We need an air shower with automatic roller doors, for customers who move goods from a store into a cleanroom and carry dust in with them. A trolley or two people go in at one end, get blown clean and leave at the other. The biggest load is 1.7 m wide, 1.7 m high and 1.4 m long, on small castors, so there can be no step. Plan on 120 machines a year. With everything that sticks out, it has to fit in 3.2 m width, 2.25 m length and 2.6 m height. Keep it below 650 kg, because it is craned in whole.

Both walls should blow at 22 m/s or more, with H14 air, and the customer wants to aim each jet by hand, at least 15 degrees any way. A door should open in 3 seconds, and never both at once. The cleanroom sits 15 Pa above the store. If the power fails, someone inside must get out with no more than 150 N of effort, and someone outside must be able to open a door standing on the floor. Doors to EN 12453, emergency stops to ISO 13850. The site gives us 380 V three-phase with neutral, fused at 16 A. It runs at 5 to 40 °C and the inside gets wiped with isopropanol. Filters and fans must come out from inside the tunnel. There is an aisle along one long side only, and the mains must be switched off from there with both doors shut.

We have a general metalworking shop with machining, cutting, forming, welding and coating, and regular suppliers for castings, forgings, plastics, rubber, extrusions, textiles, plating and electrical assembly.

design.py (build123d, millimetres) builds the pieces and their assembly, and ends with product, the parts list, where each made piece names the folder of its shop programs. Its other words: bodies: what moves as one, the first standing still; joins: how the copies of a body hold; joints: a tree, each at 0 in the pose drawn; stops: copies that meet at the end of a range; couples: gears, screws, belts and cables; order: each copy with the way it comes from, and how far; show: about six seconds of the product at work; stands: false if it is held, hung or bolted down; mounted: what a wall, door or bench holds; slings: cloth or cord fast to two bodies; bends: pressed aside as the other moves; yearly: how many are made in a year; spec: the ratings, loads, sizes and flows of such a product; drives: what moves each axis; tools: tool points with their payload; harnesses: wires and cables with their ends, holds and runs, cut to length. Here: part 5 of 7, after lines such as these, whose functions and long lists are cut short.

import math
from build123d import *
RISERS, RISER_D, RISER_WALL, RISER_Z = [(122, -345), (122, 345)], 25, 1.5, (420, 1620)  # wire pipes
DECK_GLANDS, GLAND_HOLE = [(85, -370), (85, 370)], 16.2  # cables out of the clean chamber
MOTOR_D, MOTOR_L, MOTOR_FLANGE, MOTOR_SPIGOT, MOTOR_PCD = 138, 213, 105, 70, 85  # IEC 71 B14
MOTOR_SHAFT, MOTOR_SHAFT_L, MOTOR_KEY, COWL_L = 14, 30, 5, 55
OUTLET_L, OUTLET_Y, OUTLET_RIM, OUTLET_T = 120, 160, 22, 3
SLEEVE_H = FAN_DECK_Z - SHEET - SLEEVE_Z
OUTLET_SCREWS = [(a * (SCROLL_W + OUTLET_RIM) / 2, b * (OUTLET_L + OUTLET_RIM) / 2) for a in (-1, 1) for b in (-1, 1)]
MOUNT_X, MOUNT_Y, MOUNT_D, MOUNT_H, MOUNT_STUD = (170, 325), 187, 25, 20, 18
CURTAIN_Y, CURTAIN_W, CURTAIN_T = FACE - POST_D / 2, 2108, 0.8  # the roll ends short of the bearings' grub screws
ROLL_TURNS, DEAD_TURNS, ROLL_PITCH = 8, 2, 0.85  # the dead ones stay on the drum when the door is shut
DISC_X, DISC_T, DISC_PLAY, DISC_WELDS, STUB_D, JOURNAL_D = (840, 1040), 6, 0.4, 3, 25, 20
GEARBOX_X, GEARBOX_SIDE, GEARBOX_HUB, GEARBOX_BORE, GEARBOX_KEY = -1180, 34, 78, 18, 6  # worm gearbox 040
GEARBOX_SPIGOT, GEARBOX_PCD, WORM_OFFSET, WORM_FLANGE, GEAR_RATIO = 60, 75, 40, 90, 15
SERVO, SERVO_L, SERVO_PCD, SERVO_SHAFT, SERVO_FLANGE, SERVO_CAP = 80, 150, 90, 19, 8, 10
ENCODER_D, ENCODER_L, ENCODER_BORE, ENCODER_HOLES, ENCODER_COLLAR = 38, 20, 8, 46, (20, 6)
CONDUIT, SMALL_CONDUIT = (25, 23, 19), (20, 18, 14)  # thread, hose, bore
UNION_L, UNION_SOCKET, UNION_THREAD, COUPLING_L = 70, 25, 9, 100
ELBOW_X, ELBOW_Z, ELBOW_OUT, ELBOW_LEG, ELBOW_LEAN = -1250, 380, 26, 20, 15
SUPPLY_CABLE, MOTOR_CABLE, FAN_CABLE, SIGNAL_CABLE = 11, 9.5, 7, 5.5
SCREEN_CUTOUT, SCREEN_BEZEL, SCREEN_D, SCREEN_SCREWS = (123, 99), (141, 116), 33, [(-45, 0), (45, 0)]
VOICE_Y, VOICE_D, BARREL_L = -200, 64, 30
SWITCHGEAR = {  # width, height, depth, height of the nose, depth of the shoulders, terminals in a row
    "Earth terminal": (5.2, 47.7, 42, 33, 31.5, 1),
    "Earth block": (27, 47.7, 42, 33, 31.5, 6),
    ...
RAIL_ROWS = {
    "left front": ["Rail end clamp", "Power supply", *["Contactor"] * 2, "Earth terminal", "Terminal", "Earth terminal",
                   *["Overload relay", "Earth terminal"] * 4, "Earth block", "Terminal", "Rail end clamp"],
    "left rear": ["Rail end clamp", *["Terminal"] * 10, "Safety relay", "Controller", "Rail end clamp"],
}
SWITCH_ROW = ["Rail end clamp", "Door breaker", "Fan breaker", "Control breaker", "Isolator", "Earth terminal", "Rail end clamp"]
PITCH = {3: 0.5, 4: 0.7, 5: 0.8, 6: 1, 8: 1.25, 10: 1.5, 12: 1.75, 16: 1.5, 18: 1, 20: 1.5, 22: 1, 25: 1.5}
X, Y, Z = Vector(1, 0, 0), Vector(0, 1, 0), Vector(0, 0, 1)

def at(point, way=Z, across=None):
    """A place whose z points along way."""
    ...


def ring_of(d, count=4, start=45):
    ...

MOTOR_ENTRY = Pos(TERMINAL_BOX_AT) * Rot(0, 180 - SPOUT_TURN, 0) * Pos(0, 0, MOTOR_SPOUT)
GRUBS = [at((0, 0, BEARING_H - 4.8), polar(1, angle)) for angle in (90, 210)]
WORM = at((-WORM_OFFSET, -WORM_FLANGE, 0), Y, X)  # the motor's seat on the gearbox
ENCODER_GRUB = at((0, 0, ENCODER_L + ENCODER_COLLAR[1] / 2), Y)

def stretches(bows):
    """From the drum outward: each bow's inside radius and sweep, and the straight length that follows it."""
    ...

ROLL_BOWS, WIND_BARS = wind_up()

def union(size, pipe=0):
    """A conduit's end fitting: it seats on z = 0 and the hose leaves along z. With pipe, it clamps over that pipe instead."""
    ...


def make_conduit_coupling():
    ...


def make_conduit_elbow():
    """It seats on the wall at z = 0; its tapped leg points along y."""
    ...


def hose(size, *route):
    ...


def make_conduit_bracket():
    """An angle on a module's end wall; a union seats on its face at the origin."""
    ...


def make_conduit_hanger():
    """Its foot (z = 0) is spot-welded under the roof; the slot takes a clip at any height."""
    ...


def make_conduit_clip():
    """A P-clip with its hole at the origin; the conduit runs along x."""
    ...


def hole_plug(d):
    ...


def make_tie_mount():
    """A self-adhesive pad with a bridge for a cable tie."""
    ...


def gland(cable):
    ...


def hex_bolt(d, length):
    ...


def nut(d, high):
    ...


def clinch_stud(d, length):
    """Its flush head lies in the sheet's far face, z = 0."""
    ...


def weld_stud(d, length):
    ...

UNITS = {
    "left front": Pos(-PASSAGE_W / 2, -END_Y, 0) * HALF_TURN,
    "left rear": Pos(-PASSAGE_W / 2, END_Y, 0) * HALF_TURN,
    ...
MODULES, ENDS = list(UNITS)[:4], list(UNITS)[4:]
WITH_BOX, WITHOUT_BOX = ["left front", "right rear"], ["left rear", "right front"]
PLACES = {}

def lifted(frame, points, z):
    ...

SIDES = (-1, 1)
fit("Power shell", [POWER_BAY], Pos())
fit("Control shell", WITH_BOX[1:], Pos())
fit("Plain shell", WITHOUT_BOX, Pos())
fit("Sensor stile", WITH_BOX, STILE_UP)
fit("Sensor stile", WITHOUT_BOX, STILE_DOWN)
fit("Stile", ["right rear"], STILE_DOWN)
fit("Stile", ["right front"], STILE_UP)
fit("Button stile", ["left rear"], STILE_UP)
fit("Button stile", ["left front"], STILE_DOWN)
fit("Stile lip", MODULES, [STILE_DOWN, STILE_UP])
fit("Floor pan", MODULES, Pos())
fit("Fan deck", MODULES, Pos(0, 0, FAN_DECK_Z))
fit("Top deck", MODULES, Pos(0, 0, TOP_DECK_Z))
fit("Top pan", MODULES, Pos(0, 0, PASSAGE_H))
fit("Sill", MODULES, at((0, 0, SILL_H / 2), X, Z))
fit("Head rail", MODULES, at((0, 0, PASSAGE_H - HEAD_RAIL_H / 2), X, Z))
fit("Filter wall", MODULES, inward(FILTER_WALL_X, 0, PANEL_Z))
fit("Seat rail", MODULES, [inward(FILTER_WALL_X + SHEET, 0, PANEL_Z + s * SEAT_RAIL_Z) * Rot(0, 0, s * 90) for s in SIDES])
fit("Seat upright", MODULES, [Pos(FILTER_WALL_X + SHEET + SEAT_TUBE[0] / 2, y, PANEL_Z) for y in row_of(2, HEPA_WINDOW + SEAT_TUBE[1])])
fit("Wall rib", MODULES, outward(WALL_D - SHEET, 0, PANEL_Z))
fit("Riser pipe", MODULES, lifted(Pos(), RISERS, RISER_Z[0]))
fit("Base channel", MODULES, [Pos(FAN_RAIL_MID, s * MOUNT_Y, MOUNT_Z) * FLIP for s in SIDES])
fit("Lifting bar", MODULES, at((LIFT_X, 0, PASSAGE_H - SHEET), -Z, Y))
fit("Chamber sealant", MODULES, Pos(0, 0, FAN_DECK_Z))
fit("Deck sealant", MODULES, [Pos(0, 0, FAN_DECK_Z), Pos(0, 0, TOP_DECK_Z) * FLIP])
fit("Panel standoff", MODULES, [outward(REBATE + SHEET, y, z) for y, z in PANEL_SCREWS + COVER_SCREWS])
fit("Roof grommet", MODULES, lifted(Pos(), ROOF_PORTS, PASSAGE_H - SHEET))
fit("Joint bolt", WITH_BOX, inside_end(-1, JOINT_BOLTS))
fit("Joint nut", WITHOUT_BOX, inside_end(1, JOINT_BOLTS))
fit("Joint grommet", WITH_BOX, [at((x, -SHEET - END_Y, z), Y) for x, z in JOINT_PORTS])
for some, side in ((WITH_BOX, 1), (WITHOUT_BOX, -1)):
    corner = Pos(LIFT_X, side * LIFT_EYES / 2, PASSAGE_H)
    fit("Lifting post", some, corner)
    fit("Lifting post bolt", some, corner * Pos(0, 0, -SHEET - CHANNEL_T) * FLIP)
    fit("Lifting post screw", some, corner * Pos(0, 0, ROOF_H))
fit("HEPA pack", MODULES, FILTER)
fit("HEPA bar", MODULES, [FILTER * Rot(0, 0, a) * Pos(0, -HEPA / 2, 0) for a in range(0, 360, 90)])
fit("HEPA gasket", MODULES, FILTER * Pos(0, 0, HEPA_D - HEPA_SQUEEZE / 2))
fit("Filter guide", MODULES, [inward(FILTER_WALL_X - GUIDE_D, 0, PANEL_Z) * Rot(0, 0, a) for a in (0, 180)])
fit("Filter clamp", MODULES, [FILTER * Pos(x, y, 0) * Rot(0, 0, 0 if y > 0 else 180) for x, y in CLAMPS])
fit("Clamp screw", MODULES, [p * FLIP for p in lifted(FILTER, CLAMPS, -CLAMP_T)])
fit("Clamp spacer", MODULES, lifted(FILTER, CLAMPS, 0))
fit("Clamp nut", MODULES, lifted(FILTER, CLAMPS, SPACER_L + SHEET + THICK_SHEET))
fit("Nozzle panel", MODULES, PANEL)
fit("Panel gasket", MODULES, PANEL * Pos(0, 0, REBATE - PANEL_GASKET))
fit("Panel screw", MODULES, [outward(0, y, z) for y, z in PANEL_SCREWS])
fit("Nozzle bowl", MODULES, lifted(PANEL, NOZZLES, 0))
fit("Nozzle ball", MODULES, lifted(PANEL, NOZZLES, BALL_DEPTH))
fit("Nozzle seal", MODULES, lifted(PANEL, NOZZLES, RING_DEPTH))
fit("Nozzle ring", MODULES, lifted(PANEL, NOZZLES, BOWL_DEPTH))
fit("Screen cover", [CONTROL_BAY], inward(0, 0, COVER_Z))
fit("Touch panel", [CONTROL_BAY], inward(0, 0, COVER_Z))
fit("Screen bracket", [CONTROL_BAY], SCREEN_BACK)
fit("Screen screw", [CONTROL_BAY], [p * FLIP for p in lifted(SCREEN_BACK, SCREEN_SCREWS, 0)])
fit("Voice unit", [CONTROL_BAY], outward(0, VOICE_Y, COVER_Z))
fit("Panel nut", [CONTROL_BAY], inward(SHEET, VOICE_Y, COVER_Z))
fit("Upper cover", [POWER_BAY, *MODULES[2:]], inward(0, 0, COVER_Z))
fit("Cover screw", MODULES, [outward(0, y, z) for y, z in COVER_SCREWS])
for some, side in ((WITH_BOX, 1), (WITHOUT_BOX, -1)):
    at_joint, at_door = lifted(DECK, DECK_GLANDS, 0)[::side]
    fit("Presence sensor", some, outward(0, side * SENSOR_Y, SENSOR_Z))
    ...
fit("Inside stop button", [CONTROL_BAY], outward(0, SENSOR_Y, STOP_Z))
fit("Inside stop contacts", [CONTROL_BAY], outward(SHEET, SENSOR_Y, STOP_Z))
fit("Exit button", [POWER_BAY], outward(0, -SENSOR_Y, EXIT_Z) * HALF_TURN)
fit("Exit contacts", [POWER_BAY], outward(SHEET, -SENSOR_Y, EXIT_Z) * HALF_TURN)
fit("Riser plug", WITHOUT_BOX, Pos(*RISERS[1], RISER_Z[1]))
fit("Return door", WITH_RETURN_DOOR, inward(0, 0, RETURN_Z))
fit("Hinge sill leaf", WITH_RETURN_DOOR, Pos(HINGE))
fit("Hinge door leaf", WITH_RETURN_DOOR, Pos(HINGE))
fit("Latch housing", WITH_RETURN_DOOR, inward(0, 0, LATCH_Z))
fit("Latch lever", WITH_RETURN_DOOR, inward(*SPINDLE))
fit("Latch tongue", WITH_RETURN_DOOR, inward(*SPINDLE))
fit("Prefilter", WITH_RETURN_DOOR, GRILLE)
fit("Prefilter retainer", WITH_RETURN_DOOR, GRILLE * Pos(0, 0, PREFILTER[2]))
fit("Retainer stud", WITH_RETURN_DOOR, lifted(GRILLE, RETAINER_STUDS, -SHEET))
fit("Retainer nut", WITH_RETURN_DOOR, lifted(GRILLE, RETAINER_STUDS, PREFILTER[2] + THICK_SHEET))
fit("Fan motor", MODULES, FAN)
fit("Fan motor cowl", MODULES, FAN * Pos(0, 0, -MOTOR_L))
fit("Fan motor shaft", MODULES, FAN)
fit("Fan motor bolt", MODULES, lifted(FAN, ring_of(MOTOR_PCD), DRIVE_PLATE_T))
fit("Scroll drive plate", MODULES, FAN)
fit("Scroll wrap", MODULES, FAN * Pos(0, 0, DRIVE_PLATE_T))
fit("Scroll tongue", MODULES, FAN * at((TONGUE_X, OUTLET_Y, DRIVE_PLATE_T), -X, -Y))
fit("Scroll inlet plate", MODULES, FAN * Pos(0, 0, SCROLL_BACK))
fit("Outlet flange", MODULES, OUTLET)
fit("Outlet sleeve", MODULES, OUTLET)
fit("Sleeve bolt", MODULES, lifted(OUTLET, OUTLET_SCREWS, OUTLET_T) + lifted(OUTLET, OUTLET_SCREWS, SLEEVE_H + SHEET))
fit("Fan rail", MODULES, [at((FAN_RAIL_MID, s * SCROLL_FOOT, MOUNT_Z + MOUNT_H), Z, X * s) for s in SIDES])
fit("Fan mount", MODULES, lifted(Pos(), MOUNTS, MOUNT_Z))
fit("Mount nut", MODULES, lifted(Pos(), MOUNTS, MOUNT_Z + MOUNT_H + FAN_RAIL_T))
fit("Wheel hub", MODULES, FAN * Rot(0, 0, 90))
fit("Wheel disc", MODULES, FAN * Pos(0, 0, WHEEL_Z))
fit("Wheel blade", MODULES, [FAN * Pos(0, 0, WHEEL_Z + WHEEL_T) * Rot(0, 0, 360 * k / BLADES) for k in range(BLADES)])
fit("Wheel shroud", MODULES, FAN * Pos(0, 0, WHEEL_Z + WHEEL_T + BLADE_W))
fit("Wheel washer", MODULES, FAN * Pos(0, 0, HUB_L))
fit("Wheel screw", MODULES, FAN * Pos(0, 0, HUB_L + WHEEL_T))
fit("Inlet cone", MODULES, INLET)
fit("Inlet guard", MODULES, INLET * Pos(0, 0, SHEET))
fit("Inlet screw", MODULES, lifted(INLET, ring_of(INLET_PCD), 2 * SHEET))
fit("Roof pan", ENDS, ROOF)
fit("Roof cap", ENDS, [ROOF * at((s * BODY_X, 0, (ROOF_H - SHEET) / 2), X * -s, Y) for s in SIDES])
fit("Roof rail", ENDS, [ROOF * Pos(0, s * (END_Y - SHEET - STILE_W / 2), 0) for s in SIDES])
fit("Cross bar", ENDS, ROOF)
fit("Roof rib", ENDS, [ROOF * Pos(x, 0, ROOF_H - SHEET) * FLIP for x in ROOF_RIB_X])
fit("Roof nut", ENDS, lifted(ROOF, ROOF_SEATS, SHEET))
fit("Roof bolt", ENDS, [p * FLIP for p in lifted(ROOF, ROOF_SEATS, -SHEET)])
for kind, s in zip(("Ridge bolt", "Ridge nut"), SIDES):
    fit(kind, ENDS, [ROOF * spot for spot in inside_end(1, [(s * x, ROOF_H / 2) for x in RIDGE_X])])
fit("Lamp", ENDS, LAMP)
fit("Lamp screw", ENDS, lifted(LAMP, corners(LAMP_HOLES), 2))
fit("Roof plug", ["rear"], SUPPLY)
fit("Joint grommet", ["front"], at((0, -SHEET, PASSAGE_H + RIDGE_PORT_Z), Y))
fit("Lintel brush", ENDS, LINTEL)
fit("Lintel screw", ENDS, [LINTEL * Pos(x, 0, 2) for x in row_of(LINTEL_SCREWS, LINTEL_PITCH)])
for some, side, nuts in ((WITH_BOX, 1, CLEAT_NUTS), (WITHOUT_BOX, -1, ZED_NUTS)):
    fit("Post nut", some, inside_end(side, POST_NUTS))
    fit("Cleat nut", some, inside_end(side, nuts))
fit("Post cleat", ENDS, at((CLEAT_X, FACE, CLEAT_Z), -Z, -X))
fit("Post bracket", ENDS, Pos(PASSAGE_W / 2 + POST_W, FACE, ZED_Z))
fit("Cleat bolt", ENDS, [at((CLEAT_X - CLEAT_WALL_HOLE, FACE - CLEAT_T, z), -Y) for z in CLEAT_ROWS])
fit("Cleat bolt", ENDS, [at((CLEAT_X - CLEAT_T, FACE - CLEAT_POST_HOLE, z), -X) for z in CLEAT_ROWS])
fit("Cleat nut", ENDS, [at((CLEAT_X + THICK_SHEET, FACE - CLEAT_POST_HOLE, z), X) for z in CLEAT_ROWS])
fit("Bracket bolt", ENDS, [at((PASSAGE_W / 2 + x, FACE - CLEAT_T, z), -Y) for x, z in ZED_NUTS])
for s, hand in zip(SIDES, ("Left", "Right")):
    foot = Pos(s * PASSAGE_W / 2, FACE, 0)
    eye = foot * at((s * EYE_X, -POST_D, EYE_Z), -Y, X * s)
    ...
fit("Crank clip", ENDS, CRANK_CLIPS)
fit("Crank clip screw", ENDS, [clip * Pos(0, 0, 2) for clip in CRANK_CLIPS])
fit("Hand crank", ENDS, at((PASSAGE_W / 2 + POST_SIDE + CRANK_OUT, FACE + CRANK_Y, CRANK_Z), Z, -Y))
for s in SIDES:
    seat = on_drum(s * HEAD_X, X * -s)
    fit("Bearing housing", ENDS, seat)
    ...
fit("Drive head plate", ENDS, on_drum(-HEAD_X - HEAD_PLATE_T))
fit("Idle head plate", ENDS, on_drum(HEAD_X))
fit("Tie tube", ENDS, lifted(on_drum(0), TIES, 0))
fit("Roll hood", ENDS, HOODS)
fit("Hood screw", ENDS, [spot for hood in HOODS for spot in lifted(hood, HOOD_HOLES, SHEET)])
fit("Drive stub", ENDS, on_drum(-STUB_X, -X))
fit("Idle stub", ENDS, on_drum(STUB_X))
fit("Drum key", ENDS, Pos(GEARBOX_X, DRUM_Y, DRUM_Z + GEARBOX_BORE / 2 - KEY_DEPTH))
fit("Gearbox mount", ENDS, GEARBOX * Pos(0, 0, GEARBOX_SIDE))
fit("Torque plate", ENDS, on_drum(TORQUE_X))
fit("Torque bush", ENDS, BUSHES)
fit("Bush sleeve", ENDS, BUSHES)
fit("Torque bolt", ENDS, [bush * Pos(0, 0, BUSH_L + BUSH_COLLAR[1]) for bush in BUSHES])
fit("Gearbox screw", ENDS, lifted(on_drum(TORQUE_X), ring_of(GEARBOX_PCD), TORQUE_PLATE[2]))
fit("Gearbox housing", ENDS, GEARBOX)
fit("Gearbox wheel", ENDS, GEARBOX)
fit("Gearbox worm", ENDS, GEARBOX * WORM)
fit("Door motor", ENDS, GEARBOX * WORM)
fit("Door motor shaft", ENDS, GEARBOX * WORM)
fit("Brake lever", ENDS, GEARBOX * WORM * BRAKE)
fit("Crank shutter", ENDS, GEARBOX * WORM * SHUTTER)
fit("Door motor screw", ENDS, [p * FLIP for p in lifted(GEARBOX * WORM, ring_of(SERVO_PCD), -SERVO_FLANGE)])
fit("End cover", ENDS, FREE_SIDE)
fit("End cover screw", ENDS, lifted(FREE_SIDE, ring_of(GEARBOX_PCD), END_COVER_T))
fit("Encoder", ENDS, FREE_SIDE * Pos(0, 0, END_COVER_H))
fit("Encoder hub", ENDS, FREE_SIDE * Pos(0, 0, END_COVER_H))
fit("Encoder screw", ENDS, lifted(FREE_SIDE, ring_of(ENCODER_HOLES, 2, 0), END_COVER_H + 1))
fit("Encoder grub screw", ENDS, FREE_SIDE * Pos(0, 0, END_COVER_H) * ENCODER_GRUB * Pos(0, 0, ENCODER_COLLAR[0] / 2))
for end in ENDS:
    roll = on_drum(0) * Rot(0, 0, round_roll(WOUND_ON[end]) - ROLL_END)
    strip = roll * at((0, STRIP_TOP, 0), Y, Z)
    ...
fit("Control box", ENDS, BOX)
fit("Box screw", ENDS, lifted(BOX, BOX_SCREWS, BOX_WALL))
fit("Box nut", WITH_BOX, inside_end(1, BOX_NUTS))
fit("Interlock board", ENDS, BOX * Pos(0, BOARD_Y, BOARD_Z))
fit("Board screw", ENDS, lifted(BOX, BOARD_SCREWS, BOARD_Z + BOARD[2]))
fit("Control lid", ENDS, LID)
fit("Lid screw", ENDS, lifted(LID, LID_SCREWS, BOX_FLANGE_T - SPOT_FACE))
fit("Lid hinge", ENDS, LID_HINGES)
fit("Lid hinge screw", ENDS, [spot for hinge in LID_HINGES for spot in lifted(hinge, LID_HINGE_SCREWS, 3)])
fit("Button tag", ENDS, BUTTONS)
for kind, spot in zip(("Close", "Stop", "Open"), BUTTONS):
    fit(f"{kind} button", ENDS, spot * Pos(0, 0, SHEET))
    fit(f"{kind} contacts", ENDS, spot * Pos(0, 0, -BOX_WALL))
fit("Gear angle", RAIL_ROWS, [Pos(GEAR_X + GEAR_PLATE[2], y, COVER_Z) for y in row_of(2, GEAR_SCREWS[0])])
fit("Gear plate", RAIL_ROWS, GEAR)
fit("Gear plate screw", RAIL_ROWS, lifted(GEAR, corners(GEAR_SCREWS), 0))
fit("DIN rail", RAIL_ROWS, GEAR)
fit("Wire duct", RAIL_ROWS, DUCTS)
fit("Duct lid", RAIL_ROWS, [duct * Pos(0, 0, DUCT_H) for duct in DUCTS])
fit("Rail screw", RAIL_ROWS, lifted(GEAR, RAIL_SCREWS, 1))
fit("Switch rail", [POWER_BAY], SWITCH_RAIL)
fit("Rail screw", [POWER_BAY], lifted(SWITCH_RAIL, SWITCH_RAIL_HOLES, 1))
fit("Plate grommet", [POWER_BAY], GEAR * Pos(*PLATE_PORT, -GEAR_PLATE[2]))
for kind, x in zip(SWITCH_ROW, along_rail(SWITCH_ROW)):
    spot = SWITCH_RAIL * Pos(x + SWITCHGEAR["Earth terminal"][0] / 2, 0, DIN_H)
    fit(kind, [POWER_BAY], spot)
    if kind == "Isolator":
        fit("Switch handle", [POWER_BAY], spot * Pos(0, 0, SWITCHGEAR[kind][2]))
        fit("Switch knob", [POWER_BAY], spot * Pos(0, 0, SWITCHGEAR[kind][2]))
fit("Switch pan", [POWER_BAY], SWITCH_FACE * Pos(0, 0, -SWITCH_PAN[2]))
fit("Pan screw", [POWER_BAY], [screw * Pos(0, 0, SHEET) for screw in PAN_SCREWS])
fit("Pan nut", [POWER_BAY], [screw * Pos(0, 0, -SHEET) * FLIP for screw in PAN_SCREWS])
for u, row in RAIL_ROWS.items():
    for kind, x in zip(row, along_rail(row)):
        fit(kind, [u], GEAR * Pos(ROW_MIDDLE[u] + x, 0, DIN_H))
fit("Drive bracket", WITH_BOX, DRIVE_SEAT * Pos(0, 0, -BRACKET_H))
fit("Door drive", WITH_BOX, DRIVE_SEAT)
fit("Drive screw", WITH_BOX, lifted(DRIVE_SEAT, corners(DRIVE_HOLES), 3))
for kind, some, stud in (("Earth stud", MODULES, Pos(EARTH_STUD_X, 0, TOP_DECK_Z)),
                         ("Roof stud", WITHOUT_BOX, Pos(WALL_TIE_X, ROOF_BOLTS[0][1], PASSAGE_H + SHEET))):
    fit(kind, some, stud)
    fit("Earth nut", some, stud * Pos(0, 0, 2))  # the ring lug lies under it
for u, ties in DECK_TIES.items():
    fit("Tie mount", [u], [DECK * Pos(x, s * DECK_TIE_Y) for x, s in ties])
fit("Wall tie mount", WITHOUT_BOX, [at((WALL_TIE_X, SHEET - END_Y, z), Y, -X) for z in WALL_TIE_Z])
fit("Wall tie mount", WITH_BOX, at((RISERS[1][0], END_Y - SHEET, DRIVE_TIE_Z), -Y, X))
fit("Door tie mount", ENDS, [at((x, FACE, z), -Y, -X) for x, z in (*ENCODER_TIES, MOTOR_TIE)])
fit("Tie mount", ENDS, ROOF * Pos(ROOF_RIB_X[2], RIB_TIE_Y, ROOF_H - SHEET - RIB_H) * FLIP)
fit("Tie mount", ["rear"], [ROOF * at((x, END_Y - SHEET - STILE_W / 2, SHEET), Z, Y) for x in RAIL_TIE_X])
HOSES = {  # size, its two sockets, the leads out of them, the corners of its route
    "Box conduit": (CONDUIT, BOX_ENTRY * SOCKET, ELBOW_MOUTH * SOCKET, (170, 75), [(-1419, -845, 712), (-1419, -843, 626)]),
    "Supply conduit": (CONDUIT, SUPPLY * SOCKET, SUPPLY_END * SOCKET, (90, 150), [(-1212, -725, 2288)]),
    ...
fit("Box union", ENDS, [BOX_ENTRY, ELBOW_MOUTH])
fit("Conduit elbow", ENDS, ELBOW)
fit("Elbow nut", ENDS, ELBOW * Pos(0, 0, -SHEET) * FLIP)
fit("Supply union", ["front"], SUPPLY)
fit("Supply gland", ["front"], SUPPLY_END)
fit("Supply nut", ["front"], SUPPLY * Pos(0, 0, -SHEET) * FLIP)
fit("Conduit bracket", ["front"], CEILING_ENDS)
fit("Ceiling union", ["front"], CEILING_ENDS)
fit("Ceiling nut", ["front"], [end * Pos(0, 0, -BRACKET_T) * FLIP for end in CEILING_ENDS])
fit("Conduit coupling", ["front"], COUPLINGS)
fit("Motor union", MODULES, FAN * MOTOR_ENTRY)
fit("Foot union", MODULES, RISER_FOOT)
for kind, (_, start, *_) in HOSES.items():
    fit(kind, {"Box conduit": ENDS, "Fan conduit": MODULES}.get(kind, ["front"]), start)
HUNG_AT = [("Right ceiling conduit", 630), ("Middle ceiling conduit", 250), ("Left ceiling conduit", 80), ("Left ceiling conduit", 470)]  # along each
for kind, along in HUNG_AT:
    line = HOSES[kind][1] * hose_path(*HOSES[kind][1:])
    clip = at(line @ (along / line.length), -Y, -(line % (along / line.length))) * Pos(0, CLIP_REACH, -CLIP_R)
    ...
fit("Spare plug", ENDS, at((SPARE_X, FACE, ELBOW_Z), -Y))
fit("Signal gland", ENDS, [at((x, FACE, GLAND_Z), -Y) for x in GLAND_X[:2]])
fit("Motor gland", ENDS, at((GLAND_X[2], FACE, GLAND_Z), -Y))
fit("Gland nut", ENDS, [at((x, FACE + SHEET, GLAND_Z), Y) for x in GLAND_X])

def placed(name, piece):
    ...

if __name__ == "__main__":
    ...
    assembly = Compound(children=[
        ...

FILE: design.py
        *placed("Supply union", union((*CONDUIT[:2], SUPPLY_CABLE))),  # Supply union
        *placed("Supply gland", union((*CONDUIT[:2], SUPPLY_CABLE))),  # Supply gland
        *placed("Motor union", union(SMALL_CONDUIT)),  # Motor union
        *placed("Conduit bracket", make_conduit_bracket()),  # Conduit bracket
        *placed("Conduit hanger", make_conduit_hanger()),  # Conduit hanger
        *placed("Conduit clip", make_conduit_clip()),  # Conduit clip
        *placed("Clip bolt", hex_bolt(5, 12)),  # Clip bolt
        *placed("Clip nut", nut(5, 6.2)),  # Clip nut
        *placed("Ceiling union", union(CONDUIT)),  # Ceiling union
        *placed("Ceiling nut", nut(25, 4)),  # Ceiling nut
        *placed("Foot union", union((*SMALL_CONDUIT[:2], FAN_CABLE), RISER_D)),  # Foot union
        *placed("Conduit coupling", make_conduit_coupling()),  # Conduit coupling
        *placed("Conduit elbow", make_conduit_elbow()),  # Conduit elbow
        *placed("Elbow nut", nut(25, 4)),  # Elbow nut
        *placed("Supply nut", nut(25, 4)),  # Supply nut
        *placed("Box conduit", hose(*HOSES["Box conduit"])),  # Box conduit
        *placed("Supply conduit", hose(*HOSES["Supply conduit"])),  # Supply conduit
        *placed("Right ceiling conduit", hose(*HOSES["Right ceiling conduit"])),  # Right ceiling conduit
        *placed("Middle ceiling conduit", hose(*HOSES["Middle ceiling conduit"])),  # Middle ceiling conduit
        *placed("Left ceiling conduit", hose(*HOSES["Left ceiling conduit"])),  # Left ceiling conduit
        *placed("Fan conduit", hose(*HOSES["Fan conduit"])),  # Fan conduit
        *placed("Spare plug", hole_plug(GLAND_HOLE)),  # Spare plug
        *placed("Signal gland", gland(SIGNAL_CABLE)),  # Signal gland
        *placed("Motor gland", gland(MOTOR_CABLE)),  # Motor gland
        *placed("Gland nut", nut(16, 5)),  # Gland nut
        *placed("Deck gland", gland(SIGNAL_CABLE)),  # Deck gland
        *placed("Deck plug", hole_plug(GLAND_HOLE)),  # Deck plug
        *placed("Riser plug", hole_plug(RISER_D - 2 * RISER_WALL)),  # Riser plug
        *placed("Earth stud", clinch_stud(6, 12)),  # Earth stud
        *placed("Roof stud", weld_stud(6, 12)),  # Roof stud
        *placed("Earth nut", nut(6, 7)),  # Earth nut
        *placed("Tie mount", make_tie_mount()),  # Tie mount
        *placed("Plug tie mount", make_tie_mount()),  # Plug tie mount
        *placed("Wall tie mount", make_tie_mount()),  # Wall tie mount
        *placed("Door tie mount", make_tie_mount()),  # Door tie mount
    ])


# ======== Bill of pieces ========

def made(folder, material, finish, **more):
    return {"folder": folder, "material": material, "finish": finish, **more}


def bought(name, material=None, finish=None, grams=None, threads=None):
    entry = {"bought": name, "material": material, "finish": finish, "grams": grams, "threads": threads}
    return {key: value for key, value in entry.items() if value}


def listed(vector):
    return [round(v, 3) + 0 for v in vector]


def thread(d, z0, z1, places=((0, 0),), male=False):
    frames = [p if isinstance(p, Location) else Pos(*p) for p in places]
    return [{"male": male, "d": d, "pitch": PITCH[d], "from": listed((f * Pos(0, 0, z0)).position), "to": listed((f * Pos(0, 0, z1)).position)} for f in frames]


GREY, DARK, HEAD_GREY, MOTOR_GREY = "#b3b4b1 paint", "#3c4046 paint", "#8b8b8b paint", "#6c747e paint"
ORANGE, PRIMED, FITTING = "#f09c0a plastic", "#5a5a5c paint", "brass"
S235 = "mild steel S235"
PAINTED = "steel DC01", GREY
STAINLESS = "stainless steel 304", "stainless steel"
HARD_STAINLESS = "stainless steel 420", "stainless steel"  # hardened, to clinch in stainless sheet
POLISHED = "stainless steel 304", "chrome"
FILMED = "stainless steel 304", "#9db3c4 plastic"  # still under the mill's pale blue film
PROFILE = "aluminium 6063-T6", "aluminium"
MACHINED = "aluminium 6061-T6", "aluminium"
LIGHT_SHEET = "aluminium 5052-H32", "aluminium"
CAST = "aluminium A356", "#8f918c paint"
FOAM = "foam", "black rubber"

FAN_MOTOR = "IEC induction motor 71 B14, 0.37 kW, 2800 rpm, 230/400 V"
DOOR_MOTOR = "door servo motor 80 x 150, 0.75 kW, 230 V, 3000 rpm, with rotor encoder, hand-release brake, crank socket behind a shutter with safety switch, and hybrid lead"
WORM_GEARBOX = "worm gearbox 040, ratio 15, bore 18, servo flange 80, 40 N m"
BEARING = "two-bolt flange bearing 204 with grease nipple, bore 20, bolts 90 apart"
ENCODER = "shaft encoder 38, through hollow 8 with set collar, absolute multiturn, 24 V"
PIANO_HINGE = "piano hinge with a stop at 90 degrees, 25 x 0.8, 660 long, stainless, undrilled"
LATCH = "clip-in quarter-turn lever latch 26 x 78, grip 16"
BRUSH = "brush seal 14 in a clip-on carrier, 2110 long"
OPEN_BUTTON = "industrial push button 22 mm, momentary, flush, 1 NO, green"
CLOSE_BUTTON = "industrial push button 22 mm, momentary, flush, 1 NO, blue"
STOP_BUTTON = "emergency stop for a thick lid, 22 mm, head 30, twist release, 2 NC"
INSIDE_STOP = "emergency stop button 16 mm, 30 mm low head, twist release, 2 NC"
EXIT_BUTTON = "push button 16 mm, recessed in a flat bezel, momentary, 2 NO, green"
ISOLATOR = "clip-on rotary switch disconnector 4-pole 25 A 400 V, with padlockable direct handle, red on yellow"
DUCT = "wide-slotted wiring duct 40 x 60 with lid, 590 long"
SIGNAL_GLAND = bought("dome cable gland M16 x 1.5 for cable 3 to 7, nylon", "PA6", "black plastic", 8, thread(16, 0, -8, male=True))
HARD_CLINCH_M6 = bought("CLINCH M6", "stainless steel 17-4PH", "stainless steel")  # precipitation-hardened, to clinch in stainless sheet
CLINCH_M8 = bought("self-clinching nut M8 for 1 mm sheet, knurled shank 10.5", "zinc steel", "zinc steel", 4, thread(8, 5.5, -0.9))
TIE_PAD = bought("self-adhesive cable tie mount 20 x 20", "PA6", "black plastic", 1)
GEARBOX_THREADS = thread(6, 0, 10, lifted(WORM, ring_of(SERVO_PCD), 0))
GEARBOX_THREADS += [t for s in SIDES for t in thread(6, s * GEARBOX_SIDE, s * (GEARBOX_SIDE - 12), ring_of(GEARBOX_PCD))]

PIECES = {
    "Control shell": made("control_shell", *PAINTED, inside=PRIMED),
    "Power shell": made("power_shell", *PAINTED, inside=PRIMED),
    "Plain shell": made("plain_shell", *PAINTED, inside=PRIMED),
    "Sensor stile": made("sensor_stile", *STAINLESS),
    "Stile": made("stile", *STAINLESS),
    "Button stile": made("button_stile", *STAINLESS),
    "Stile lip": made("stile_lip", *STAINLESS),
    "Sill": made("sill", *STAINLESS),
    "Head rail": made("head_rail", *STAINLESS),
    "Floor pan": made("floor_pan", *PAINTED),
    "Fan deck": made("fan_deck", *PAINTED),
    "Top deck": made("top_deck", *PAINTED),
    "Top pan": made("top_pan", *PAINTED),
    "Filter wall": made("filter_wall", *PAINTED),
    "Seat rail": made("seat_rail", *PAINTED),
    "Seat upright": made("seat_upright", S235, GREY),
    "Wall rib": made("wall_rib", *PAINTED),
    "Riser pipe": made("riser_pipe", S235, GREY),
    "Base channel": made("base_channel", S235, GREY),
    "Lifting bar": made("lifting_bar", S235, GREY),
    "Lifting post": made("lifting_post", S235, "zinc steel"),
    "Lifting post bolt": bought("ISO4017 M10x25"),
    "Lifting post screw": bought("button head screw M12 x 20, zinc-plated", "mild steel", "zinc steel", 29, thread(12, 0, -20, male=True)),
    "Chamber sealant": bought("neutral silicone sealant, 5 m of fillet", "silicone", "grey rubber", 160),
    "Deck sealant": bought("neutral silicone sealant, 1.2 m of fillet", "silicone", "grey rubber", 40),
    "Gear angle": made("gear_angle", S235, GREY),
    "Panel standoff": bought("STANDOFF M5x15", *HARD_STAINLESS),
    "Joint bolt": bought("ISO4017 M8x16"),
    "Joint nut": CLINCH_M8,
    "Roof grommet": bought("open grommet for an 80 mm hole", "rubber", "black rubber", 5),
    "Joint grommet": bought("open grommet for a 40 mm hole", "rubber", "black rubber", 3),
    "HEPA pack": bought("HEPA filter media pack H14 for 630 x 630 x 80, 1000 m3/h at 180 Pa", "glass fibre paper", "white paint", 2500),
    "HEPA bar": made("hepa_bar", *PROFILE),
    "HEPA gasket": made("hepa_gasket", *FOAM),
    "Filter guide": made("filter_guide", *PAINTED),
    "Filter clamp": made("filter_clamp", S235, "zinc steel"),
    "Clamp spacer": made("clamp_spacer", *STAINLESS),
    "Clamp screw": bought("ISO4762 M6x100", *STAINLESS),
    "Clamp nut": bought("CLINCH M6"),
    "Nozzle panel": made("nozzle_panel", *STAINLESS),
    "Panel gasket": made("panel_gasket", *FOAM),
    "Panel screw": bought("ISO7380 M5x10", *STAINLESS),
    "Nozzle bowl": made("nozzle_bowl", *POLISHED),
    "Nozzle ball": made("nozzle_ball", *POLISHED),
    "Nozzle seal": bought("open grommet for a 70 mm hole", "rubber EPDM", "black rubber", 4),
    "Nozzle ring": made("nozzle_ring", *STAINLESS),
    "Screen cover": made("screen_cover", *STAINLESS),
    "Upper cover": made("upper_cover", *STAINLESS),
    "Cover screw": bought("ISO7380 M5x10", *STAINLESS),
    "Touch panel": bought("touch panel 4.3 inch for a rear bracket, cut-out 123 x 99, 24 V", "ABS", "black plastic", 360, thread(4, SCREEN_D, SCREEN_D - 8, SCREEN_SCREWS)),
    "Screen bracket": made("screen_bracket", "galvanised steel DX51D", "zinc steel"),
    "Screen screw": bought("ISO7045 M4x8"),
    "Voice unit": bought("voice annunciator 64 for a 22 mm hole, RS-485, 24 V 5 W", "ABS", "black plastic", 70, thread(22, 0, -BARREL_L, male=True)),
    "Switch handle": bought(ISOLATOR, "PA6", "yellow plastic", 20),
    "Switch knob": bought(ISOLATOR, "PA6", "red plastic", 15),
    "Switch pan": made("switch_pan", *STAINLESS),
    "Pan screw": bought("ISO7380 M6x10", *STAINLESS),
    "Pan nut": bought("CLINCH M6"),
    "Panel nut": bought("panel lock nut M22 x 1", "PA6", "black plastic", 3, thread(22, 0, 6)),
    "Presence sensor": bought("photoelectric sensor M18 x 50, through beam, PNP 24 V", "PBT", "dark grey plastic", 40, thread(18, 0, -42, male=True)),
    "Sensor nut": bought("sensor nut M18 x 1", "brass", "chrome", 8, thread(18, 0, 4)),
    "Inside stop button": bought(INSIDE_STOP, "PA6", "red plastic", 15),
    "Inside stop contacts": bought(INSIDE_STOP, "PA6", "black plastic", 15),
    "Exit button": bought(EXIT_BUTTON, "PA6", "green plastic", 15),
    "Exit contacts": bought(EXIT_BUTTON, "PA6", "black plastic", 15),
    "Return door": made("return_door", *STAINLESS),
    "Hinge sill leaf": bought(PIANO_HINGE, "stainless steel 304", "stainless steel", 80),
    "Hinge door leaf": bought(PIANO_HINGE, "stainless steel 304", "stainless steel", 65),
    "Latch housing": bought(LATCH, "zinc", "chrome", 70),
    "Latch lever": bought(LATCH, "zinc", "chrome", 40),
    "Latch tongue": bought(LATCH, "mild steel", "zinc steel", 9),
    "Prefilter": bought("panel prefilter G3 500 x 230 x 17", "polyester fleece in aluminium", "#c8c8cc paint", 350),
    "Prefilter retainer": made("prefilter_retainer", *STAINLESS),
    "Retainer stud": bought("STUD M5x30", *HARD_STAINLESS),
    "Retainer nut": bought("DIN466 M5"),
    "Fan motor": bought(FAN_MOTOR, "aluminium", MOTOR_GREY, 4700, thread(6, 0, -11, ring_of(MOTOR_PCD)) + thread(20, 0, -12, [MOTOR_ENTRY])),
    "Fan motor cowl": bought(FAN_MOTOR, "mild steel", MOTOR_GREY, 180),
    "Fan motor shaft": bought(FAN_MOTOR, "steel C45", "steel", 540, thread(5, MOTOR_SHAFT_L, MOTOR_SHAFT_L - 12)),
    "Fan motor bolt": bought("ISO4017 M6x12"),
    "Scroll drive plate": made("scroll_drive_plate", S235, DARK),
    "Scroll wrap": made("scroll_wrap", "steel DC01", DARK),
    "Scroll tongue": made("scroll_tongue", "steel DC01", DARK),
    "Scroll inlet plate": made("scroll_inlet_plate", S235, DARK),
    "Outlet flange": made("outlet_flange", S235, DARK),
    "Fan rail": made("fan_rail", S235, DARK),
    "Outlet sleeve": bought("flexible duct connector 120 x 88 x 100 with two frames", "coated fabric and steel", "dark grey plastic", 600, thread(5, SLEEVE_H, SLEEVE_H - OUTLET_T, OUTLET_SCREWS)),
    "Sleeve bolt": bought("ISO4017 M5x10"),
    "Fan mount": bought("rubber buffer mount 25 x 20 M6, two studs 18 mm", "rubber", "black rubber", 30, thread(6, 0, -MOUNT_STUD, male=True) + thread(6, MOUNT_H, MOUNT_H + MOUNT_STUD, male=True)),
    "Mount nut": bought("ISO7040 M6"),
    "Wheel hub": made("wheel_hub", *MACHINED),
    "Wheel disc": made("wheel_disc", *LIGHT_SHEET),
    "Wheel blade": made("wheel_blade", *LIGHT_SHEET),
    "Wheel shroud": made("wheel_shroud", *LIGHT_SHEET),
    "Inlet cone": made("inlet_cone", *LIGHT_SHEET),
    "Wheel washer": bought("shaft end washer 5.3 x 20 x 2", "mild steel", "zinc steel", 5),
    "Wheel screw": bought("ISO4762 M5x12"),
    "Inlet guard": made("inlet_guard", "galvanised steel DX51D", "zinc steel"),
    "Inlet screw": bought("ISO7045 M4x8"),
    "Roof pan": made("roof_pan", *PAINTED, inside=PRIMED),
    "Roof cap": made("roof_cap", *PAINTED),
    "Roof rib": made("roof_rib", *PAINTED),
    "Roof rail": made("roof_rail", *STAINLESS),
    "Cross bar": made("cross_bar", *STAINLESS),
    "Roof nut": HARD_CLINCH_M6,
    "Roof bolt": bought("ISO4017 M6x12"),
    "Ridge bolt": bought("ISO4017 M8x16"),
    "Ridge nut": CLINCH_M8,
    "Lamp": bought("sealed LED tube light 40 x 540 in two saddles, 16 W, 24 V", "PC", "white plastic", 650),
    "Lamp screw": bought("TAPPING 4.2x9.5"),
    "Roof plug": bought("hole plug for 25.4 mm", "rubber", "black rubber", 3),
    "Left post": made("left_post", *STAINLESS),
    "Right post": made("right_post", *STAINLESS),
    "Left post cover": made("left_post_cover", *FILMED),
    "Right post cover": made("right_post_cover", *FILMED),
    "Door stop": made("door_stop", *STAINLESS),
    "Post cleat": made("post_cleat", S235, DARK),
    "Post bracket": made("post_bracket", S235, DARK),
    "Bracket bolt": bought("ISO4017 M6x12", finish="blackened steel"),
    "Post bolt": bought("ISO4017 M8x16"),
    "Post nut": CLINCH_M8,
    "Post screw": bought("TAPPING 4.2x9.5"),
    "Cleat bolt": bought("ISO4017 M6x12"),
    "Cleat nut": HARD_CLINCH_M6,
    "Tail screw": bought("ISO7380 M8x10", finish="zinc steel"),
    "Hand crank": bought("emergency hand crank for a door motor, hexagon 8, throw 50", "mild steel", "zinc steel", 280),
    "Crank clip": bought("snap-in pipe clip for 10 mm", "PA6", "black plastic", 2),
    "Crank clip screw": bought("TAPPING 2.9x6.5"),
    "Inner brush": bought(BRUSH, "nylon bristles in PVC", "black plastic", 230),
    "Outer brush": bought(BRUSH, "nylon bristles in PVC", "black plastic", 230),
    "Entry guide": made("entry_guide", "acetal (POM)", "black plastic"),
    "Guide screw": bought("TAPPING 4.2x9.5"),
    "Lintel brush": bought("brush seal 40 in an angle holder, 1990 long", "nylon bristles in aluminium", "black plastic", 520),
    "Lintel screw": bought("TAPPING 4.2x9.5"),
    "Door eye": bought("photoelectric sensor 15.6 x 48.5 x 42, retro-reflective, PNP 24 V", "ABS", "black plastic", 45),
    "Eye reflector": bought("prism reflector in a holder 15.6 x 48.5 x 42", "ABS", "black plastic", 25),
    "Eye screw": bought("TAPPING 4.2x22"),
    "Drive head plate": made("drive_head_plate", S235, HEAD_GREY),
    "Idle head plate": made("idle_head_plate", S235, HEAD_GREY),
    "Tie tube": made("tie_tube", S235, HEAD_GREY),
    "Tie plug": made("tie_plug", S235, HEAD_GREY),
    "Tie screw": bought("ISO7380 M8x16", finish="zinc steel"),
    "Roll hood": made("roll_hood", *LIGHT_SHEET),
    "Hood screw": bought("TAPPING 4.2x9.5"),
    "Bearing housing": bought(BEARING, "cast iron", "#22365a paint", 380),
    "Bearing ring": bought(BEARING, "bearing steel 100Cr6", "steel", 72, thread(6, 14, JOURNAL_D / 2, GRUBS)),
    "Bearing grub screw": bought("ISO4026 M6x5"),
    "Bearing bolt": bought("ISO4017 M10x30"),
    "Bearing nut": bought("ISO4032 M10"),
    "Drum tube": made("drum_tube", S235, DARK),
    "Drum disc": made("drum_disc", S235, DARK),
    "Drive stub": made("drive_stub", "steel C45", DARK),
    "Idle stub": made("idle_stub", "steel C45", DARK),
    "Drum key": bought("parallel key DIN 6885 A 6 x 6 x 56", "steel C45", "steel", 15),
    "Gearbox mount": made("gearbox_mount", *MACHINED),
    "Torque plate": made("torque_plate", S235, HEAD_GREY),
    "Torque bush": bought("flanged rubber bush 10 x 16 x 12, flange 22, 70 Shore A", "rubber NBR", "black rubber", 3),
    "Bush sleeve": bought("flanged spacer sleeve 10 x 6.6 x 12, flange 20", "mild steel", "zinc steel", 7),
    "Torque bolt": bought("ISO4017 M6x20"),
    "Gearbox screw": bought("ISO10642 M6x55"),
    "Gearbox housing": bought(WORM_GEARBOX, "aluminium", "aluminium", 1650, GEARBOX_THREADS),
    "Gearbox wheel": bought(WORM_GEARBOX, "cast iron and bronze", "steel", 370),
    "Gearbox worm": bought(WORM_GEARBOX, "case-hardening steel", "steel", 280),
    "Door motor": bought(DOOR_MOTOR, "aluminium and steel", "#14242e paint", 2506),
    "Door motor shaft": bought(DOOR_MOTOR, "steel C45", "steel", 374),
    "Brake lever": bought(DOOR_MOTOR, "mild steel", "zinc steel", 20),
    "Crank shutter": bought(DOOR_MOTOR, "mild steel", "#14242e paint", 20),
    "Door motor screw": bought("ISO4762 M6x16"),
    "End cover": made("end_cover", *MACHINED),
    "End cover screw": bought("ISO7380 M6x16"),
    "Encoder": bought(ENCODER, "aluminium", "black paint", 90),
    "Encoder hub": bought(ENCODER, "stainless steel", "steel", 35, thread(3, ENCODER_COLLAR[0] / 2, ENCODER_BORE / 2, [ENCODER_GRUB])),
    "Encoder screw": bought("ISO7045 M3x6"),
    "Encoder grub screw": bought("ISO4026 M3x6"),
    "Curtain roll": made("curtain_roll", "fabric", ORANGE),
    "Front curtain": made("front_curtain", "fabric", ORANGE),
    "Rear curtain": made("rear_curtain", "fabric", ORANGE),
    "Bar pocket": made("bar_pocket", "fabric", ORANGE),
    "Wind bar": made("wind_bar", "aluminium 7075-T6", "aluminium"),  # drawn tube, as for tent poles
    "Bar slider": made("bar_slider", "acetal (POM)", "black plastic"),
    "Slider screw": bought("TAPPING 2.9x9.5"),
    "Curtain strip": made("curtain_strip", *PROFILE),
    "Strip screw": bought("ISO10642 M4x8"),
    "Curtain cord": made("curtain_cord", "PVC", "white plastic"),
    "Bottom beam": made("bottom_beam", *PROFILE),
    "Bead screw": bought("ISO4026 M4x10", *STAINLESS),
    "Beam grip": bought("snap-in flush pull for a cut-out 100 x 28 in a wall of 2", "PA6", "grey plastic", 9),
    "Floor seal": made("floor_seal", "rubber EPDM", ORANGE),
    "Contact edge": bought("safety contact strip 19 x 1978, 8.2 kohm", "TPE", "black rubber", 180),
    "Edge sender": bought("radio sender for a contact edge, with its 3 V cell", "ABS", "dark grey plastic", 15),
    "Sender screw": bought("TAPPING 2.9x6.5"),
    "Beam shoe": made("beam_shoe", "acetal (POM)", "black plastic"),
    "Shoe screw": bought("TAPPING 4.2x16"),
    "Control box": made("control_box", *CAST),
    "Control lid": made("control_lid", *CAST),
    "Box screw": bought("ISO4762 M6x12"),
    "Box nut": bought("CLINCH M6"),
    "Lid screw": bought("ISO4762 M6x22", *STAINLESS),
    "Drive bracket": made("drive_bracket", *PAINTED),
    "Door drive": bought("door servo drive 0.75 kW, 230 V, 5.5 A, enclosed IP65, with edge receiver and safe torque off", "aluminium and ABS", "dark grey plastic", 1300),
    "Drive screw": bought("TAPPING 4.2x13"),
    "Lid hinge": bought("enclosure lid hinge 24 x 40", "stainless steel 304", "stainless steel", 30),
    "Lid hinge screw": bought("ISO7045 M4x10"),
    "Button tag": made("button_tag", "ABS", "black plastic"),
    "Close button": bought(CLOSE_BUTTON, "PA6", "#123f55 plastic", 25),
    "Stop button": bought(STOP_BUTTON, "PA6", "#c4243c plastic", 30),
    "Open button": bought(OPEN_BUTTON, "PA6", "#0f5040 plastic", 25),
    "Close contacts": bought(CLOSE_BUTTON, "PA6", "black plastic", 30),
    "Stop contacts": bought(STOP_BUTTON, "PA6", "black plastic", 30),
    "Open contacts": bought(OPEN_BUTTON, "PA6", "black plastic", 30),
    "Gear plate": made("gear_plate", "galvanised steel DX51D", "zinc steel"),
    "Gear plate screw": bought("ISO7380 M6x10"),
    "Rail screw": bought("ISO7045 M4x6"),
    "DIN rail": bought("top-hat rail 35 x 7.5, 590 long", "mild steel", "zinc steel", 200),
    "Switch rail": bought("top-hat rail 35 x 7.5, 200 long", "mild steel", "zinc steel", 60),
    "Plate grommet": bought("open grommet for a 40 mm hole", "rubber", "black rubber", 3),
    "Rail end clamp": bought("end clamp for a 35 mm rail, 6 wide, clip-on", "PA6", "grey plastic", 7),
    "Wire duct": bought(DUCT, "PVC", "grey plastic", 150),
    "Duct lid": bought(DUCT, "PVC", "grey plastic", 50),
    "Interlock board": made("interlock_board", "FR4", "green plastic"),
    "Board screw": bought("ISO7045 M3x8"),
    "Earth terminal": bought("clip-on earth terminal for 35 mm rail, 2.5 mm2", "PA6", "green plastic", 18),
    "Earth block": bought("clip-on earth block for 35 mm rail, 6 x 2.5 mm2", "PA6", "green plastic", 45),
    "Isolator": bought(ISOLATOR, "PA6", "light grey plastic", 160),
    "Fan breaker": bought("clip-on circuit breaker 3-pole D6 400 V", "PA6", "light grey plastic", 340),
    "Door breaker": bought("clip-on circuit breaker 1-pole with neutral C10 230 V", "PA6", "light grey plastic", 125),
    "Control breaker": bought("clip-on circuit breaker 1-pole with neutral C4 230 V", "PA6", "light grey plastic", 125),
    "Power supply": bought("clip-on power supply for 35 mm rail, 230 V to 24 V, 5 A, 120 W", "PA6", "light grey plastic", 600),
    "Safety relay": bought("clip-on two-channel safety relay for 35 mm rail, monitored reset, 2 NO, 24 V", "PA6", "yellow plastic", 260),
    "Controller": bought("clip-on PLC CPU, 14 in, 10 relay out, two RS-485 ports, 110 wide, 24 V", "PA6", "grey plastic", 420),
    "Contactor": bought("clip-on mini contactor 3-pole 9 A 400 V with mirror contact, coil 24 V DC", "PA6", "grey plastic", 290),
    "Overload relay": bought("clip-on thermal overload relay 0.9 to 1.25 A", "PA6", "light grey plastic", 190),
    "Terminal": bought("clip-on feed-through terminal block for 35 mm rail, 6 x 2.5 mm2, 24 A", "PA6", "grey plastic", 48),
    "Box union": bought("conduit union M25 x 1.5", "brass", FITTING, 160, thread(25, 0, -UNION_THREAD, male=True)),
    "Supply union": bought("conduit union M25 x 1.5 with a gland for cable 11", "brass", FITTING, 180, thread(25, 0, -UNION_THREAD, male=True)),
    "Supply gland": bought("conduit end 23 with a gland for cable 11", "brass", FITTING, 180),
    "Motor union": bought("conduit union M20 x 1.5", "brass", FITTING, 110, thread(20, 0, -UNION_THREAD, male=True)),
    "Conduit bracket": made("conduit_bracket", *PAINTED),
    "Conduit hanger": made("conduit_hanger", *PAINTED),
    "Conduit clip": bought("lined P-clip 23 x 12, hole for M5", "mild steel", "zinc steel", 12),
    "Clip bolt": bought("ISO4017 M5x12"),
    "Clip nut": bought("ISO7040 M5"),
    "Ceiling union": bought("conduit union M25 x 1.5", "brass", FITTING, 160, thread(25, 0, -UNION_THREAD, male=True)),
    "Ceiling nut": bought("conduit lock nut M25 x 1.5", "brass", FITTING, 10, thread(25, 0, 4)),
    "Foot union": bought("conduit union 18 with a clamp for pipe 25 and a gland for cable 7", "brass", FITTING, 140),
    "Conduit coupling": bought("conduit coupling 23 with a sealing insert", "brass", FITTING, 200),
    "Conduit elbow": bought("conduit elbow M25 x 1.5", "brass", "chrome", 150, thread(25, 0, -UNION_THREAD, male=True) + thread(25, ELBOW_LEG, ELBOW_LEG - UNION_THREAD, [at((0, 0, ELBOW_OUT), Y)])),
    "Elbow nut": bought("conduit lock nut M25 x 1.5", "brass", FITTING, 10, thread(25, 0, 4)),
    "Supply nut": bought("conduit lock nut M25 x 1.5", "brass", FITTING, 10, thread(25, 0, 4)),
    "Box conduit": bought("flexible conduit hose 23 x 19", "rubber", "black rubber", 320),
    "Supply conduit": bought("flexible conduit hose 23 x 19", "rubber", "black rubber", 220),
    "Right ceiling conduit": bought("flexible conduit hose 23 x 19", "rubber", "black rubber", 350),
    "Middle ceiling conduit": bought("flexible conduit hose 23 x 19", "rubber", "black rubber", 320),
    "Left ceiling conduit": bought("flexible conduit hose 23 x 19", "rubber", "black rubber", 410),
    "Fan conduit": bought("flexible conduit hose 18 x 14", "rubber", "black rubber", 280),
    "Spare plug": bought("hole plug for 16.2 mm", "rubber", "black rubber", 2),
    "Signal gland": SIGNAL_GLAND,
    "Motor gland": bought("dome cable gland M16 x 1.5 for cable 5 to 10, nylon", "PA6", "black plastic", 8, thread(16, 0, -8, male=True)),
    "Gland nut": bought("gland lock nut M16 x 1.5", "PA6", "black plastic", 2, thread(16, 0, 5)),
    "Deck gland": SIGNAL_GLAND,
    "Deck plug": bought("hole plug for 16.2 mm", "rubber", "black rubber", 2),
    "Riser plug": bought("hole plug for 22 mm", "rubber", "black rubber", 3),
    "Earth stud": bought("STUD M6x12", *STAINLESS),
    "Roof stud": bought("weld stud M6 x 12, ISO 13918 PT, stainless", *STAINLESS, 3, thread(6, 1, 12, male=True)),
    "Earth nut": bought("ISO7040 M6"),
    "Tie mount": TIE_PAD,
    "Plug tie mount": TIE_PAD,
    "Wall tie mount": TIE_PAD,
    "Door tie mount": TIE_PAD | {"finish": "light grey plastic"},
}

# ======== How it holds together, moves and is assembled ========

def of(unit, *names):
    """The copies of these pieces in a unit."""
    return [f"{name}-{k}" for name in names for k, (owner, _) in enumerate(PLACES[name], 1) if owner == unit]


def one(unit, *names):
    return of(unit, *names)[0]


def place_of(copy):
    name, _, number = copy.rpartition("-")
    return PLACES[name][int(number) - 1][1]


def point(unit, p):
    return listed((UNITS[unit] * Pos(p)).position)


def way(unit, v):
    return listed((UNITS[unit] * Pos(v)).position - UNITS[unit].position)


def joined(how, copies, others):
    """Each copy to the one other, or to its own of as many."""
    return [[copy, others[k * len(others) // len(copies)], how] for k, copy in enumerate(copies)]


SHELLS, STILES = ("Control shell", "Power shell", "Plain shell"), ("Sensor stile", "Stile", "Button stile")
DECKS, CURTAINS = ("Floor pan", "Fan deck", "Top deck", "Top pan"), ("Front curtain", "Rear curtain")
SHELL_NUTS = "Post nut", "Cleat nut", "Box nut", "Joint nut", "Pan nut"
POSTS, POST_COVERS = ("Left post", "Right post"), ("Left post cover", "Right post cover")


def end_of(module):
    return module.split()[1]


def stiles_of(u):
    """From -y to +y of the module."""
    return of(u, *STILES)[::-1 if u in WITH_BOX else 1]


def on_rails(u):
    """Each rail of a module, with its units in their row."""
    stock = {kind: of(u, kind) for kind in SWITCHGEAR}
    rows = [(rail, SWITCH_ROW) for rail in of(u, "Switch rail")] + [(rail, RAIL_ROWS[u]) for rail in of(u, "DIN rail")]
    return {rail: [stock[kind].pop(0) for kind in row] for rail, row in rows}


def module_joins(u):
    """Sheet is spot-welded on its flanges; pipes, rails, scroll and wheel are TIG-welded."""
    standoffs, stiles, lips, bars = of(u, "Panel standoff"), stiles_of(u), of(u, "Stile lip"), of(u, "HEPA bar")
    return [
        *joined("weld", of(u, *DECKS, *STILES, "Filter wall", "Wall rib", "Drive bracket"), of(u, *SHELLS)),
        *[join for stile_copy in stiles for join in joined("weld", of(u, "Sill", "Head rail"), [stile_copy])],
        *joined("weld", lips, stiles),
        *joined("weld", of(u, "Fan deck", "Top deck"), of(u, "Filter wall")),
        *joined("weld", of(u, "Base channel", "Sill"), of(u, "Floor pan")),
        *joined("weld", of(u, "Riser pipe"), of(u, "Fan deck")),
        *joined("weld", of(u, "Riser pipe", "Gear angle"), of(u, "Top deck")),
        *joined("weld", of(u, "Head rail", "Gear angle", "Lifting bar"), of(u, "Top pan")),
        *joined("press", standoffs, [*of(u, "Fan deck", "Top deck"), *lips, *of(u, "Top deck", "Top pan")]),
        *joined("weld", of(u, "Filter guide", "Seat rail", "Seat upright"), of(u, "Filter wall")),
        *[join for rail in of(u, "Seat rail") for join in joined("weld", of(u, "Seat upright"), [rail])],
        *joined("press", of(u, "Clamp nut"), of(u, "Seat rail") * 2),
        *joined("press", of(u, *SHELL_NUTS, "Joint grommet"), of(u, *SHELLS)),
        *joined("press", of(u, "Roof grommet"), of(u, "Top pan")),
        *joined("glue", bars, of(u, "HEPA pack")),
        *joined("glue", bars, bars[1:] + bars[:1]),
        *joined("glue", bars, of(u, "HEPA gasket")),
        *joined("glue", lips, of(u, "Panel gasket")),
        *joined("glue", of(u, "Chamber sealant", "Deck sealant"), of(u, "Filter wall", "Fan deck", "Top deck")),
        *joined("weld", of(u, "Nozzle bowl"), of(u, "Nozzle panel")),
        *joined("weld", of(u, "Nozzle ring"), of(u, "Nozzle bowl")),
        *joined("press", of(u, "Nozzle seal"), of(u, "Nozzle ring")),
        *joined("weld", of(u, "Hinge sill leaf"), of(u, "Sill")),
        *joined("weld", of(u, "Hinge door leaf"), of(u, "Return door")),
        *joined("press", of(u, "Retainer stud"), of(u, "Return door")),
        *joined("clamp", of(u, "Latch housing"), of(u, "Return door")),
        *joined("weld", of(u, "Scroll wrap", "Scroll tongue", "Outlet flange", "Fan rail"), of(u, "Scroll drive plate")),
        *joined("weld", of(u, "Scroll wrap", "Scroll tongue", "Outlet flange", "Fan rail"), of(u, "Scroll inlet plate")),
        *joined("weld", of(u, "Wheel hub", "Wheel blade"), of(u, "Wheel disc")),
        *joined("weld", of(u, "Wheel blade"), of(u, "Wheel shroud")),
        *joined("crimp", of(u, "Motor union", "Foot union"), of(u, "Fan conduit")),
        *joined("clamp", of(u, "Foot union"), of(u, "Riser pipe")),
        *[join for rail, units in on_rails(u).items() for join in joined("clamp", units, [rail])],
        *joined("press", of(u, "Plate grommet"), of(u, "Gear plate")),
        *joined("press", of(u, "Deck plug"), of(u, "Top deck")),
        *joined("press", of(u, "Riser plug"), of(u, "Riser pipe")[1:]),
        *joined("press", of(u, "Earth stud"), of(u, "Top deck")),
        *joined("weld", of(u, "Roof stud"), of(end_of(u), "Roof rail")[:1]),
        *joined("glue", of(u, "Tie mount", "Plug tie mount"), of(u, "Top deck")),
        *joined("glue", of(u, "Wall tie mount"), of(u, *SHELLS)),
    ]


def end_joins(u):
    """The PVC-coated fabric is high-frequency welded."""
    return [
        *joined("weld", of(u, "Roof cap", "Roof rail", "Roof rib", "Conduit hanger"), of(u, "Roof pan")),
        *joined("weld", of(u, "Roof rail"), of(u, "Cross bar")),
        *joined("press", of(u, "Roof nut"), of(u, "Roof rail") * 4),
        *joined("press", of(u, "Ridge nut", "Roof plug", "Joint grommet"), of(u, "Roof pan")),
        *joined("glue", of(u, "Tie mount")[:1], of(u, "Roof rib")[2:]),
        *joined("glue", of(u, "Tie mount")[1:], of(u, "Roof rail")[1:]),
        *joined("press", of(u, "Spare plug"), of(WITH_BOX[ENDS.index(u)], *SHELLS)),
        *joined("glue", of(u, "Door tie mount"), of(WITH_BOX[ENDS.index(u)], *SHELLS)),
        *joined("weld", of(u, "Door stop"), of(u, *POSTS)),
        *joined("press", of(u, "Cleat nut"), of(u, "Left post")),
        *joined("clamp", of(u, "Inner brush", "Outer brush"), of(u, *POSTS, *POST_COVERS)),
        *joined("weld", of(u, "Tie plug"), of(u, "Tie tube") * 2),
        *joined("weld", of(u, "Drum disc"), of(u, "Drive stub", "Idle stub")),
        *joined("weld", of(u, "Drum disc"), of(u, "Drum tube")),
        *joined("press", of(u, "Torque bush"), of(u, "Torque plate")),
        *joined("clamp", of(u, "Crank clip"), of(u, "Hand crank")),
        *joined("weld", of(u, "Curtain roll", "Curtain cord"), of(u, *CURTAINS)),
        *joined("weld", of(u, "Bar pocket"), of(u, "Curtain roll")),
        *joined("snap", of(u, "Beam grip"), of(u, "Bottom beam")),
        *joined("glue", of(u, "Contact edge", "Bottom beam"), of(u, "Floor seal")),
        *joined("crimp", of(u, "Box union"), of(u, "Box conduit")),
        *joined("crimp", of(u, "Supply union", "Supply gland"), of(u, "Supply conduit")),
        *joined("crimp", of(u, "Conduit coupling"), of(u, "Middle ceiling conduit")),
        *joined("crimp", of(u, "Conduit coupling"), of(u, "Right ceiling conduit", "Left ceiling conduit")),
        *joined("crimp", of(u, "Ceiling union"), of(u, "Left ceiling conduit", "Right ceiling conduit")),
        *joined("weld", of(u, "Conduit bracket"), [one(module, *SHELLS) for module in MODULES[::2]]),
        *joined("clamp", of(u, "Conduit clip"), of(u, *[kind for kind, _ in HUNG_AT])),
    ]


BODIES, JOINTS, STOPS, COUPLES, DRIVES = {"frame": []}, [], [], [], []


def moves(name, copies, kind, unit, origin, axis, on="frame", **more):
    BODIES[name] = copies
    JOINTS.append({"name": name, "type": kind, "on": on, "moves": name, "at": point(unit, origin), "axis": way(unit, axis), **more})


# Doors: the curtain winds on the drum, and WINDING is the mean of the turns that unwind, in degrees for each millimetre.
# Roll and curtain run together without teeth or slip; the strip and the welded seam carry the pull.
# 3000 r/min / 15 give 930 mm/s; 2.39 N m x 15 x 0.8 pull 650 N, against some 100 N of beam, bars and fabric.
SERVO_RPM, SERVO_TORQUE, GEAR_EFFICIENCY, GEARBOX_TORQUE = 3000, 2.39, 0.8, 40
UNWOUND = stretches(ROLL_BOWS[2 * DEAD_TURNS:])
WINDING = round(sum(sweep for _, sweep, _ in UNWOUND) / sum(math.radians(sweep) * (r + CURTAIN_T / 2) + straight for r, sweep, straight in UNWOUND), 2)
